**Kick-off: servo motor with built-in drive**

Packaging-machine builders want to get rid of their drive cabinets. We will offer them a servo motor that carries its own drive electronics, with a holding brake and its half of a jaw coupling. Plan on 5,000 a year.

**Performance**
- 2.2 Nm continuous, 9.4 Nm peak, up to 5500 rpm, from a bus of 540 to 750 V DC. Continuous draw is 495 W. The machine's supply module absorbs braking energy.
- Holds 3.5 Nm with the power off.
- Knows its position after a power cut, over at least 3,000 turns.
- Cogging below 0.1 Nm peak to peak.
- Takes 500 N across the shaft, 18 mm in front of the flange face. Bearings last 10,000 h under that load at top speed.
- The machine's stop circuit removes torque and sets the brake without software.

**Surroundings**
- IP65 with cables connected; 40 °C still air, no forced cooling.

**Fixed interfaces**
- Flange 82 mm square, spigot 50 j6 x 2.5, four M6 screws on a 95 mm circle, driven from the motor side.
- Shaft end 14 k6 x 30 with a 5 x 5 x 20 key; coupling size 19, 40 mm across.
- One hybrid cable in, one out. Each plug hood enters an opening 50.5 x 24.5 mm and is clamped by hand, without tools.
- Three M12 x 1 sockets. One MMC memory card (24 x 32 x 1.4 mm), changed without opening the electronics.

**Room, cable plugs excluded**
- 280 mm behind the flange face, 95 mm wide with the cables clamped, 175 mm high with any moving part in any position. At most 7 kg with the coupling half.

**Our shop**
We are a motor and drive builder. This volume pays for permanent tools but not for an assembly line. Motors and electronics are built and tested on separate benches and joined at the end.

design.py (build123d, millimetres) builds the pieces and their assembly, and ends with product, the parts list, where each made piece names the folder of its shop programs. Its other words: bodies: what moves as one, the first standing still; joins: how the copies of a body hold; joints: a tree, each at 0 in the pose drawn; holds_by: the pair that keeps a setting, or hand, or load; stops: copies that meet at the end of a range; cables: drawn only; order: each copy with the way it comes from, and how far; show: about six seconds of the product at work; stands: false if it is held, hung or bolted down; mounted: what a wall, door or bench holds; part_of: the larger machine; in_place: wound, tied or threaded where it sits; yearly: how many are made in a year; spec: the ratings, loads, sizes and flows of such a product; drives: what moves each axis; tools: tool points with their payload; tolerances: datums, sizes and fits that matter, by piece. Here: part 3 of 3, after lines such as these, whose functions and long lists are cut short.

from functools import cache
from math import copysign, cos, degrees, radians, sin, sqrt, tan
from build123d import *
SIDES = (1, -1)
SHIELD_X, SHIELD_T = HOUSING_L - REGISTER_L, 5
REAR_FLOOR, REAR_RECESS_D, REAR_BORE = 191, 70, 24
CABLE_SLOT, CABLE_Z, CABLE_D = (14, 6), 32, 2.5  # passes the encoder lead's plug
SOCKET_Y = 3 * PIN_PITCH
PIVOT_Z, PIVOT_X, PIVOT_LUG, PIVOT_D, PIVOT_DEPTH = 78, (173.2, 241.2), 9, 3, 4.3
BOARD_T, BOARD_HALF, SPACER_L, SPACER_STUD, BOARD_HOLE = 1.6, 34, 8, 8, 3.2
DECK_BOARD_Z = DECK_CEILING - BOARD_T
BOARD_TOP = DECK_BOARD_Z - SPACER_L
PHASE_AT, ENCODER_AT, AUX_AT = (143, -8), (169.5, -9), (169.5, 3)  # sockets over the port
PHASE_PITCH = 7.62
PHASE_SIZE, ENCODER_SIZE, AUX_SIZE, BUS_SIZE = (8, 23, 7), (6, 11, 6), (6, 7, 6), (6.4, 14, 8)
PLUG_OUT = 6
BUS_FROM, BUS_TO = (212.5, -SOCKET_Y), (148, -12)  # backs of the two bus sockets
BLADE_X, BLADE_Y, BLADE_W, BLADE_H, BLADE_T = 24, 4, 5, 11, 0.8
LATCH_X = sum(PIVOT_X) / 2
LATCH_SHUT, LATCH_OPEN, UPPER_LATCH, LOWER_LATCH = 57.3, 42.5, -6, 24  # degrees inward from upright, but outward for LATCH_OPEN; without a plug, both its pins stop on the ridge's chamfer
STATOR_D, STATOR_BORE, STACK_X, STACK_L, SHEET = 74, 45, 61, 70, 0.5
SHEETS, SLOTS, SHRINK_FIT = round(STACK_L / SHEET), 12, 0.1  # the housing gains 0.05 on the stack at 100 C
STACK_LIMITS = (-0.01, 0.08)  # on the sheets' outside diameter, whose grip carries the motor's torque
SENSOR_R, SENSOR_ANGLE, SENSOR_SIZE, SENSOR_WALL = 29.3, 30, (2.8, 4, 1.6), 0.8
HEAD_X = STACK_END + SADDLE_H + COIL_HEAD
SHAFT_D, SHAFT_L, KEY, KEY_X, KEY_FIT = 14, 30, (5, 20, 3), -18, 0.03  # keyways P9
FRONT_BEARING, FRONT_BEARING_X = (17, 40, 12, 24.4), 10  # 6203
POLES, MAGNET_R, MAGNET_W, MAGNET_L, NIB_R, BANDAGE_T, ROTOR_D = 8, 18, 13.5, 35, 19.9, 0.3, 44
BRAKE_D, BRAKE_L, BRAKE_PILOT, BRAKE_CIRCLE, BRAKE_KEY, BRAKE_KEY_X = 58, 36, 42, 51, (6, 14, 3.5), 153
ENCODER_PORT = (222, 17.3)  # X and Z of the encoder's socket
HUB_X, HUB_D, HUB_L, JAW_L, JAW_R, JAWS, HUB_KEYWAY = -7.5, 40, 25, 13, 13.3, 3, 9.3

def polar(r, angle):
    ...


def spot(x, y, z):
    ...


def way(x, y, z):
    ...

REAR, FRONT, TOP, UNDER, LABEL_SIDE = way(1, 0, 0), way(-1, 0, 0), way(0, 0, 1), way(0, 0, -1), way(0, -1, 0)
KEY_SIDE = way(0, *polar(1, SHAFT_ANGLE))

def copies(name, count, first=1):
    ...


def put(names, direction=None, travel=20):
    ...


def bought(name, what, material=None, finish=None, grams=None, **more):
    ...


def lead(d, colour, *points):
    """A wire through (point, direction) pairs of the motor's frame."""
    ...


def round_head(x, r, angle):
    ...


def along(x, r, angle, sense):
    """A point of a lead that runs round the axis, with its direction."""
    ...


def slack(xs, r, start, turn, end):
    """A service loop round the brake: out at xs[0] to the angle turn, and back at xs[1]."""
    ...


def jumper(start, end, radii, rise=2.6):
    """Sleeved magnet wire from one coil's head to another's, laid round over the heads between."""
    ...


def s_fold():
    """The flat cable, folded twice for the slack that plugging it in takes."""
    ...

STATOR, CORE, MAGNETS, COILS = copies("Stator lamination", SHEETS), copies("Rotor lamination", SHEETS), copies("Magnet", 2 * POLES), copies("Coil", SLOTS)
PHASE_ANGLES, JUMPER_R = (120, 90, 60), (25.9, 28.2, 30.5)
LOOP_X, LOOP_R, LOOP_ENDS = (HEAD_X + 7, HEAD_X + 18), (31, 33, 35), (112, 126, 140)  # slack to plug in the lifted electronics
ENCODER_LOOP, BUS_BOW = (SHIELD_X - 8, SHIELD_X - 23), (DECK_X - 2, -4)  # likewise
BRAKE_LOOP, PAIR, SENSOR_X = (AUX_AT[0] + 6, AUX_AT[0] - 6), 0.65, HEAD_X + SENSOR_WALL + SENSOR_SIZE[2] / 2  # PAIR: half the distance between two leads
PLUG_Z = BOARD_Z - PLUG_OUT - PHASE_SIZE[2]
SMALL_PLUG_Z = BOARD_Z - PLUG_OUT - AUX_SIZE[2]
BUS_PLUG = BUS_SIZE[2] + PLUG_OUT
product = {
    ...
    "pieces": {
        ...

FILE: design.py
        **bought("Friction washer", "DIN137 M4", finish="stainless steel"),
        **bought("Encoder screw", "ISO4762 M3x25"),
        **bought("Cover screw", "ISO10642 M3x10", finish="blackened steel"),
        **bought("Plate screw", "ISO10642 M3x8"),
        **bought("Arm screw", "ISO7045 M3x5"),
        **bought("Control board screw", "ISO7045 M3x5"),
        **bought("Module screw", "ISO7045 M3x8"),
        **bought("Power board screw", "ISO7045 M3x8"),
        **bought("Connector board screw", "ISO7045 M3x8"),
        **bought("Earth screw", "ISO7045 M4x8", finish="zinc steel"),  # dry, since it carries the earth bond
        **bought("Insert screw", "ISO7045 M3x8"),
        **bought("Card cover screw", "ISO7045 M3x10", finish="zinc steel"),  # dry, since it bears on polycarbonate
        **bought("Set screw", "ISO4026 M5x10", finish="blackened steel"),
    },
    "bodies": {
        "frame": ["Motor housing-1"],
        "rotor": ["Shaft-1", *CORE, *MAGNETS, "Bandage-1", *copies("Balance ring", 2), "Front bearing inner ring-1", "Rear bearing inner ring-1", "Shaft circlip-1",
                  "Brake key-1", "Brake disc-1", "Encoder shaft-1", "Encoder screw-1", "Hub key-1", "Coupling hub-1", "Set screw-1", "Spider-1"],
        "upper latch": ["Latch-1", *copies("Latch pin", 2)],
        "lower latch": ["Latch-2", *copies("Latch pin", 2, 3)],
    },
    "joins": [
        *[[a, b, "glue"] for stack in (STATOR, CORE) for a, b in zip(stack, stack[1:])],  # baked bonding varnish
        *[[sheet, "Motor housing-1", "press"] for sheet in STATOR],  # shrunk in
        ["End insulator-1", STATOR[0], "glue"], ["End insulator-2", STATOR[-1], "glue"],  # the resin with which the wound stator is impregnated
        *[[f"Slot liner-{k + 1}", other, "glue"] for k, coil in enumerate(COILS) for other in (coil, f"Slot wedge-{k + 1}")],
        *[[coil, "End insulator-2", "tie"] for coil in COILS],
        ["Thermistor-1", "Sensor sleeve-1", "glue"], ["Sensor sleeve-1", COILS[1], "glue"],
        *[[ring_name, "Shaft-1", "press"] for ring_name in copies("Balance ring", 2)],
        ["Balance ring-1", CORE[0], "glue"], ["Balance ring-2", CORE[-1], "glue"],
        *[[sheet, "Shaft-1", "glue"] for sheet in CORE],  # retaining compound takes up the tongue's play
        *[[name, "Bandage-1", "glue"] for name in MAGNETS],  # its epoxy also fills the gaps between the crowns
        *[[name, f"Balance ring-{k // POLES + 1}", "glue"] for k, name in enumerate(MAGNETS)],  # and to the edges of the 70 sheets under each
        ["Front bearing inner ring-1", "Shaft-1", "press"], ["Rear bearing inner ring-1", "Shaft-1", "press"],
        ["Front bearing outer ring-1", "Motor housing-1", "press"], ["Shaft seal-1", "Motor housing-1", "press"], ["Cable bush-1", "Rear housing-1", "press"],
        ["Dowel-1", "Motor housing-1", "press"],
        ["Bore circlip-1", "Motor housing-1", "snap"], ["Shaft circlip-1", "Shaft-1", "snap"],
        ["Hub key-1", "Shaft-1", "press"], ["Brake key-1", "Shaft-1", "press"], ["Spider-1", "Coupling hub-1", "press"],
        ["Power module-1", "Power board-1", "solder"],  # its face lies on the housing's pad with thermal paste that is not drawn
        *[[name, "Power board-1", "solder"] for name in ("Phase socket-1", "Bus socket-2", "Flat cable socket-1", "Link capacitor-1")],
        ["Link capacitor-1", "Electronics housing-1", "glue"],  # a bead of silicone, against vibration
        *[[name, "Control board-1", "solder"] for name in ("Encoder socket-1", "Brake socket-1", "Flat cable socket-2", "Stacking socket-1", "Supply socket-1")],
        *[[name, "Connector board-1", "solder"] for name in ("Bus socket-1", "Stacking header-1", "Supply header-1", "Card holder-1", *copies("Power contact", 4), "Earth contact-1",
                                                             *copies("Data header", 2), *copies("Supply terminal", 2), *copies("M12 insert", 3))],
        # The plugs are held by their contacts' grip and by a latch that is not drawn
        *[[f"{kind} plug-{k}", f"{kind} socket-{k}", "press"] for kind, k in (("Phase", 1), ("Encoder", 1), ("Brake", 1), ("Bus", 1), ("Bus", 2))],
        ["Encoder plug-2", "Encoder body-1", "press"],
        ["Memory card-1", "Card holder-1", "press"], ["Insulating sheet-1", "Base plate-1", "glue"], ["Deck sheet-1", "Connector board-1", "glue"],
        ["Light pipe-1", "Electronics housing-1", "glue"],  # clear silicone, which seals it
        *[[name, "Electronics housing-1", "press"] for name in ("Locking stud-1", "Pivot pin-2", "Pivot pin-3", *copies("Pivot post", 2))],
        ["Pivot pin-1", "Pivot post-1", "press"], ["Pivot pin-4", "Pivot post-2", "press"],
        *[[f"Latch pin-{k + 1}", f"Latch-{k // 2 + 1}", "stake"] for k in range(4)],
        *[[f"{name} label-1", "Motor housing-1", "glue"] for name in ("Rating", "Warning", "Caution", "Tag")],
    ],

    "joints": [
        {"name": "shaft", "type": "hinge", "on": "frame", "moves": "rotor", "at": spot(FRONT_BEARING_X, 0, 0), "axis": REAR},
        {"name": "upper latch", "type": "hinge", "on": "frame", "moves": "upper latch", "at": spot(LATCH_X, -SOCKET_Y, PIVOT_Z), "axis": FRONT,
         "range": [-LATCH_OPEN - UPPER_LATCH, LATCH_SHUT - UPPER_LATCH], "holds_by": ["Friction washer-1", "Latch-1"]},
        {"name": "lower latch", "type": "hinge", "on": "frame", "moves": "lower latch", "at": spot(LATCH_X, SOCKET_Y, PIVOT_Z), "axis": REAR,
         "range": [-LATCH_OPEN - LOWER_LATCH, LATCH_SHUT - LOWER_LATCH], "holds_by": ["Friction washer-3", "Latch-2"]},
    ],
    "stops": [{"joint": name, "at": end - pose, "between": [copy, "Electronics housing-1"]}
              for name, latch_copy, pin_copy, pose in (("upper latch", "Latch-1", "Latch pin-1", UPPER_LATCH), ("lower latch", "Latch-2", "Latch pin-4", LOWER_LATCH))
              for end, copy in ((-LATCH_OPEN, latch_copy), (LATCH_SHUT, pin_copy))],
    "drives": [{"joint": "shaft", "by": [COILS[0], MAGNETS[0]], "rated": 2.2, "peak": 9.4, "speed": 5500 * 6, "brake": True}],  # top speed on 750 V; about 4000 rpm on 540 V
    "tools": [{"on": "Coupling hub-1", "at": spot(HUB_X - HUB_L - JAW_L, 0, 0), "payload_kg": 0}],  # it gives torque and carries nothing
    # Rails. DC bus 540 to 750 V from the hybrid socket: looped through to the other socket on the connector board; its branch (0.9 A, 6.8 A peak) goes by
    #   the two bus wires to the power board's fuse, link capacitor and module, and from there by the three phase leads to the winding (1.4 A, 6.8 A peak).
    #   The supply's chopper takes braking energy; with the bus open, a comparator blocks the bridge at 850 V and the winding's 0.8 J lifts the link to 990 V.
    # 42 V, 0.8 A from the green terminals goes by the supply header to the control board, which makes 24 V 0.6 A (brake, flat cable), a second, current-limited
    #   24 V 0.5 A (I/O sockets), 8 V 0.1 A (encoder) and 3.3 V 0.3 A (logic, flat cable). From the flat cable's 24 V the power board makes 15 V 0.07 A
    #   (gate drivers) behind reinforced insulation, and from that 5 V (isolators). All that can be touched is 8 mm of creepage from the bus and the phases.
    # Brake: high-side and low-side switch on the control board, brake pair. Winding thermistor: divider on the control board, thermistor pair. Module thermistor:
    #   pulse-width signal through an isolator, flat cable. Encoder: sine, cosine and RS-485 inputs of the control board, encoder cable.
    # Earth: the earth contact is screwed straight to the housing. There is no fan.
    # Stop: the machine's stop button opens the hybrid cable's STOP loop, which blocks the six gate signals and cuts the brake's 24 V, both without the processor.
    #   A drive that is faulted or dead pulls the READY line low, and the supply drops its contactor.
    "cables": [
        *[lead(1.6, colour, (round_head(HEAD_X, start, angle - 3), (1, 0, 0)), *slack(LOOP_X, r, angle + 15, 200, end), ((PHASE_AT[0], PHASE_AT[1] + k * PHASE_PITCH, PLUG_Z), (0, 0, 1)))
          for k, angle, start, r, end, colour in zip((1, 0, -1), PHASE_ANGLES, JUMPER_R, LOOP_R, LOOP_ENDS, ("black", "brown", "grey"))],
        *[jumper(angle + 90 * k + 3, angle + 90 * (k + 1) - 3, (r, r)) for angle, r in zip(PHASE_ANGLES, JUMPER_R) for k in range(3)],  # four coils in series
        *[jumper(PHASE_ANGLES[k] + 273, PHASE_ANGLES[k + 1] + 273, JUMPER_R[k:k + 2], 5) for k in range(2)],  # star point
        *[lead(1, "white", *[along(SENSOR_X, SENSOR_R + s * PAIR + 0.05 * turn, SENSOR_ANGLE - turn, -1) for turn in (0, 12)],
               *slack((LOOP_X[0] - s * PAIR, LOOP_X[1] + s * PAIR), LOOP_R[2], -5, -50, 55), ((AUX_AT[0] - 1, AUX_AT[1] + s, SMALL_PLUG_Z), (0, 0, 1))) for s in SIDES],
        *[lead(1.2, colour, (round_head(BRAKE_LOOP[0] + s * PAIR, BRAKE_D / 2, 30), (0, *polar(1, -15))),
               *slack((BRAKE_LOOP[0] + s * PAIR, BRAKE_LOOP[1] - s * PAIR), LOOP_R[1], 4, -50, 62), ((AUX_AT[0] + 1, AUX_AT[1] + s, SMALL_PLUG_Z), (0, 0, 1)))
          for s, colour in zip(SIDES, ("red", "blue"))],
        lead(CABLE_D, "black", ((ENCODER_PORT[0], 0, ENCODER_PORT[1] + ENCODER_SIZE[2] + PLUG_OUT), (0, 0, 1)), ((ENCODER_PORT[0] - 9, 0, CABLE_Z + 6), (-1, 0, 0)),
             ((REAR_FLOOR, 0, CABLE_Z), (-1, 0, 0)), ((SHIELD_X, 0, CABLE_Z), (-1, 0, 0)), *slack(ENCODER_LOOP, LOOP_R[1], 105, 215, 135), ((*ENCODER_AT, SMALL_PLUG_Z), (0, 0, 1))),
        *[lead(2, colour, ((BUS_FROM[0] - BUS_PLUG, BUS_FROM[1] + s * BLADE_Y, DECK_BOARD_Z - BUS_SIZE[0] / 2), (-1, 0, 0)),
               ((BUS_BOW[0], BUS_BOW[1] + s * BLADE_Y / 2, BOARD_TOP + SPACER_L / 2), (-1, 0, 0)),
               ((BUS_TO[0] + BUS_PLUG, BUS_TO[1] + s * BLADE_Y, BOARD_TOP + BUS_SIZE[0] / 2), (-1, 0, 0))) for s, colour in zip(SIDES, ("blue", "red"))],
        s_fold(),
    ],
    "order": [
        put("Motor housing-1"),
        {"group": "sensor", "steps": [put("Sensor sleeve-1"), put("Thermistor-1", way(0, *polar(1, SENSOR_ANGLE - 90)), 12)]},
        {"group": "stator", "steps": [
            put(STATOR[0]), *[put(sheet, REAR, 5) for sheet in STATOR[1:]], put(copies("Slot liner", SLOTS), REAR, 80),
            put("End insulator-1", FRONT, 10), put("End insulator-2", REAR, 10), {"put": COILS, "in_place": "wound"}, put(copies("Slot wedge", SLOTS), REAR, 90),
            put("@sensor", REAR, 10)]},
        put("@stator", REAR, 145),
        put(["Front bearing inner ring-1", "Front bearing outer ring-1"], FRONT, 30), put("Bore circlip-1", FRONT, 20),
        {"group": "rotor", "steps": [
            put("Shaft-1"), put("Balance ring-1", REAR, 155), *[put(sheet, REAR, 150) for sheet in CORE[:SHEETS // 2]], put(MAGNETS[:POLES], REAR, 40),
            *[put(sheet, REAR, 150) for sheet in CORE[SHEETS // 2:]], put(MAGNETS[POLES:], REAR, 40), put("Balance ring-2", REAR, 90), {"put": ["Bandage-1"], "in_place": "wound"}, put("Brake key-1", KEY_SIDE, 10),
            put(["Brake magnet-1", "Brake disc-1"], REAR, 70), put(["Rear bearing inner ring-1", "Rear bearing outer ring-1"], REAR, 35)]},  # the bare shaft stands on the anvil
        put("@rotor", REAR, 225),  # pressed by the shaft's rear end, while a sleeve in the seal's bore backs the front bearing's inner ring
        put("Shaft circlip-1", FRONT, 45), put("Shaft seal-1", FRONT, 45),
        {"group": "rear housing", "steps": [put("Rear housing-1"), put(["Joint gasket-1", "Wave spring-1"], FRONT, 20)]},
        put("Dowel-1", REAR, 10), put("@rear housing", REAR, 35), put(copies("Housing screw", 4), REAR, 75), put(copies("Brake screw", 3), REAR, 80), put("Cable bush-1", REAR, 70),
        put(["Encoder body-1", "Encoder shaft-1"], REAR, 60), put("Encoder screw-1", REAR, 50), put(copies("Arm screw", 2), REAR, 60),
        {"put": ["Encoder plug-2"], "path": [way(0, 0, 5), way(30, 0, 0)]},
        put("Cover gasket-1", REAR, 10), put("Rear cover-1", REAR, 15), put(copies("Cover screw", 4), REAR, 15),
        put(["Port gasket-1", *copies("Hollow dowel", 2)], TOP, 10),
        {"group": "connector board", "steps": [
            put("Connector board-1"), put("Deck sheet-1", TOP, 10),
            put(["Card holder-1", *copies("Power contact", 4), "Earth contact-1", *copies("Data header", 2), *copies("Supply terminal", 2), *copies("M12 insert", 3)], TOP, 10),
            put(["Bus socket-1", "Stacking header-1", "Supply header-1"], UNDER, 10), {"put": ["Bus plug-1"], "path": [way(-7, 0, 0), way(0, 0, -10)]}, put(copies("Spacer", 2), UNDER, 10),
            put(copies("Socket insert", 2), TOP, 25), put(copies("Insert screw", 2), TOP, 30)]},
        {"group": "power board", "steps": [
            put("Power board-1"), put(["Power module-1", "Bus socket-2", "Link capacitor-1"], TOP, 20), put(["Phase socket-1", "Flat cable socket-1"], UNDER, 10)]},
        {"group": "control board", "steps": [
            put("Control board-1"), put(["Stacking socket-1", "Supply socket-1"], TOP, 10), put(["Encoder socket-1", "Brake socket-1", "Flat cable socket-2"], UNDER, 10)]},
        {"group": "base plate", "steps": [put("Base plate-1"), put("Insulating sheet-1", TOP, 10)]},
        {"group": "electronics", "steps": [
            put("Electronics housing-1"), put("@connector board", UNDER, 50), put([*copies("Stud spacer", 2), "Connector board screw-1", "Earth washer-1"], UNDER, 35),
            put("Earth screw-1", UNDER, 35), put("@power board", UNDER, 25), put(copies("Module screw", 2) + copies("Power board screw", 4), UNDER, 30),
            {"put": ["Bus plug-2"], "path": [way(9, 0, 0), way(0, 0, -20)]},  # through the open underside, as is the flat cable once both boards are in
            put("@control board", UNDER, 20), put(copies("Control board screw", 2) + copies("Support spacer", 2), UNDER, 20),
            put("Base gasket-1", UNDER, 10), put("@base plate", UNDER, 10), put(copies("Plate screw", 8), UNDER, 15),
            put(["Phase plug-1", "Encoder plug-1", "Brake plug-1"], UNDER, 15),
            put(copies("Socket seal", 3), TOP, 15), put(["Light pipe-1", "Memory card-1", *copies("Cap", 3)], TOP, 35), put("Locking stud-1", REAR, 10),
            put("Card gasket-1", TOP, 30), put("Card cover-1", TOP, 30), put(copies("Card cover screw", 2), TOP, 35)]},
        put("@electronics", TOP, 20), put(copies("Top washer", 4), TOP, 20), put(copies("Top screw", 4), TOP, 45),
        *[{"group": name, "steps": [put(f"Latch-{k}"), put(f"Latch pin-{front}", REAR, 8), put(f"Latch pin-{rear}", FRONT, 8), put(f"Pivot post-{k}", REAR, 10),
                                    put(f"Friction washer-{front}", FRONT, 10), put(f"Pivot pin-{front}", FRONT, 10)]}
          for name, k, front, rear in (("upper latch", 1, 1, 2), ("lower latch", 2, 4, 3))],
        put("@upper latch", TOP, 30), put("@lower latch", TOP, 30), put(["Friction washer-2", "Friction washer-3"], REAR, 10), put(["Pivot pin-2", "Pivot pin-3"], REAR, 10),
        put(["Rating label-1", "Warning label-1", "Caution label-1"], LABEL_SIDE, 10), put("Tag label-1", TOP, 10),
        put("Hub key-1", KEY_SIDE, 10), put("Coupling hub-1", FRONT, 30), put("Set screw-1", KEY_SIDE, 15), put("Spider-1", FRONT, 20),
    ],
    "show": [
        {"move": {"upper latch": -30}, "seconds": 0.7},
        {"move": {"upper latch": 26, "lower latch": -4}, "seconds": 0.8},
        {"move": {"shaft": 120}, "seconds": 0.6},
        {"move": {"shaft": 240}, "seconds": 0.6},
        {"move": {"shaft": 1080}, "seconds": 2, "steady": True},
        {"move": {"shaft": 720}, "seconds": 1.3},
    ],
    "tolerances": {"Stator lamination": {"features": [{"at": [0, (STATOR_D + SHRINK_FIT) / 2, SHEET / 2], "size": list(STACK_LIMITS)}]}},
    "stands": False,
    "mounted": ["Motor housing-1"],
    "part_of": "packaging machine",
    "spec": {
        "grams": 6030,  # 5.8 kg with its brake, and 0.23 kg of coupling
        "volts": 750, "watts": 495,  # DC
        "ip": 65,  # only with both hybrid plugs latched on, which seal the wells; they belong to the machine's cables and are not drawn
        "mates": [["Motor housing-1", "PCD 95"]],
        "loads": [{"joint": "shaft", "newton_metres": 9.4}, {"on": "Coupling hub-1", "newtons": 500, "way": [0, 0, -1], "at": spot(KEY_X, 0, 0)}],
    },
}
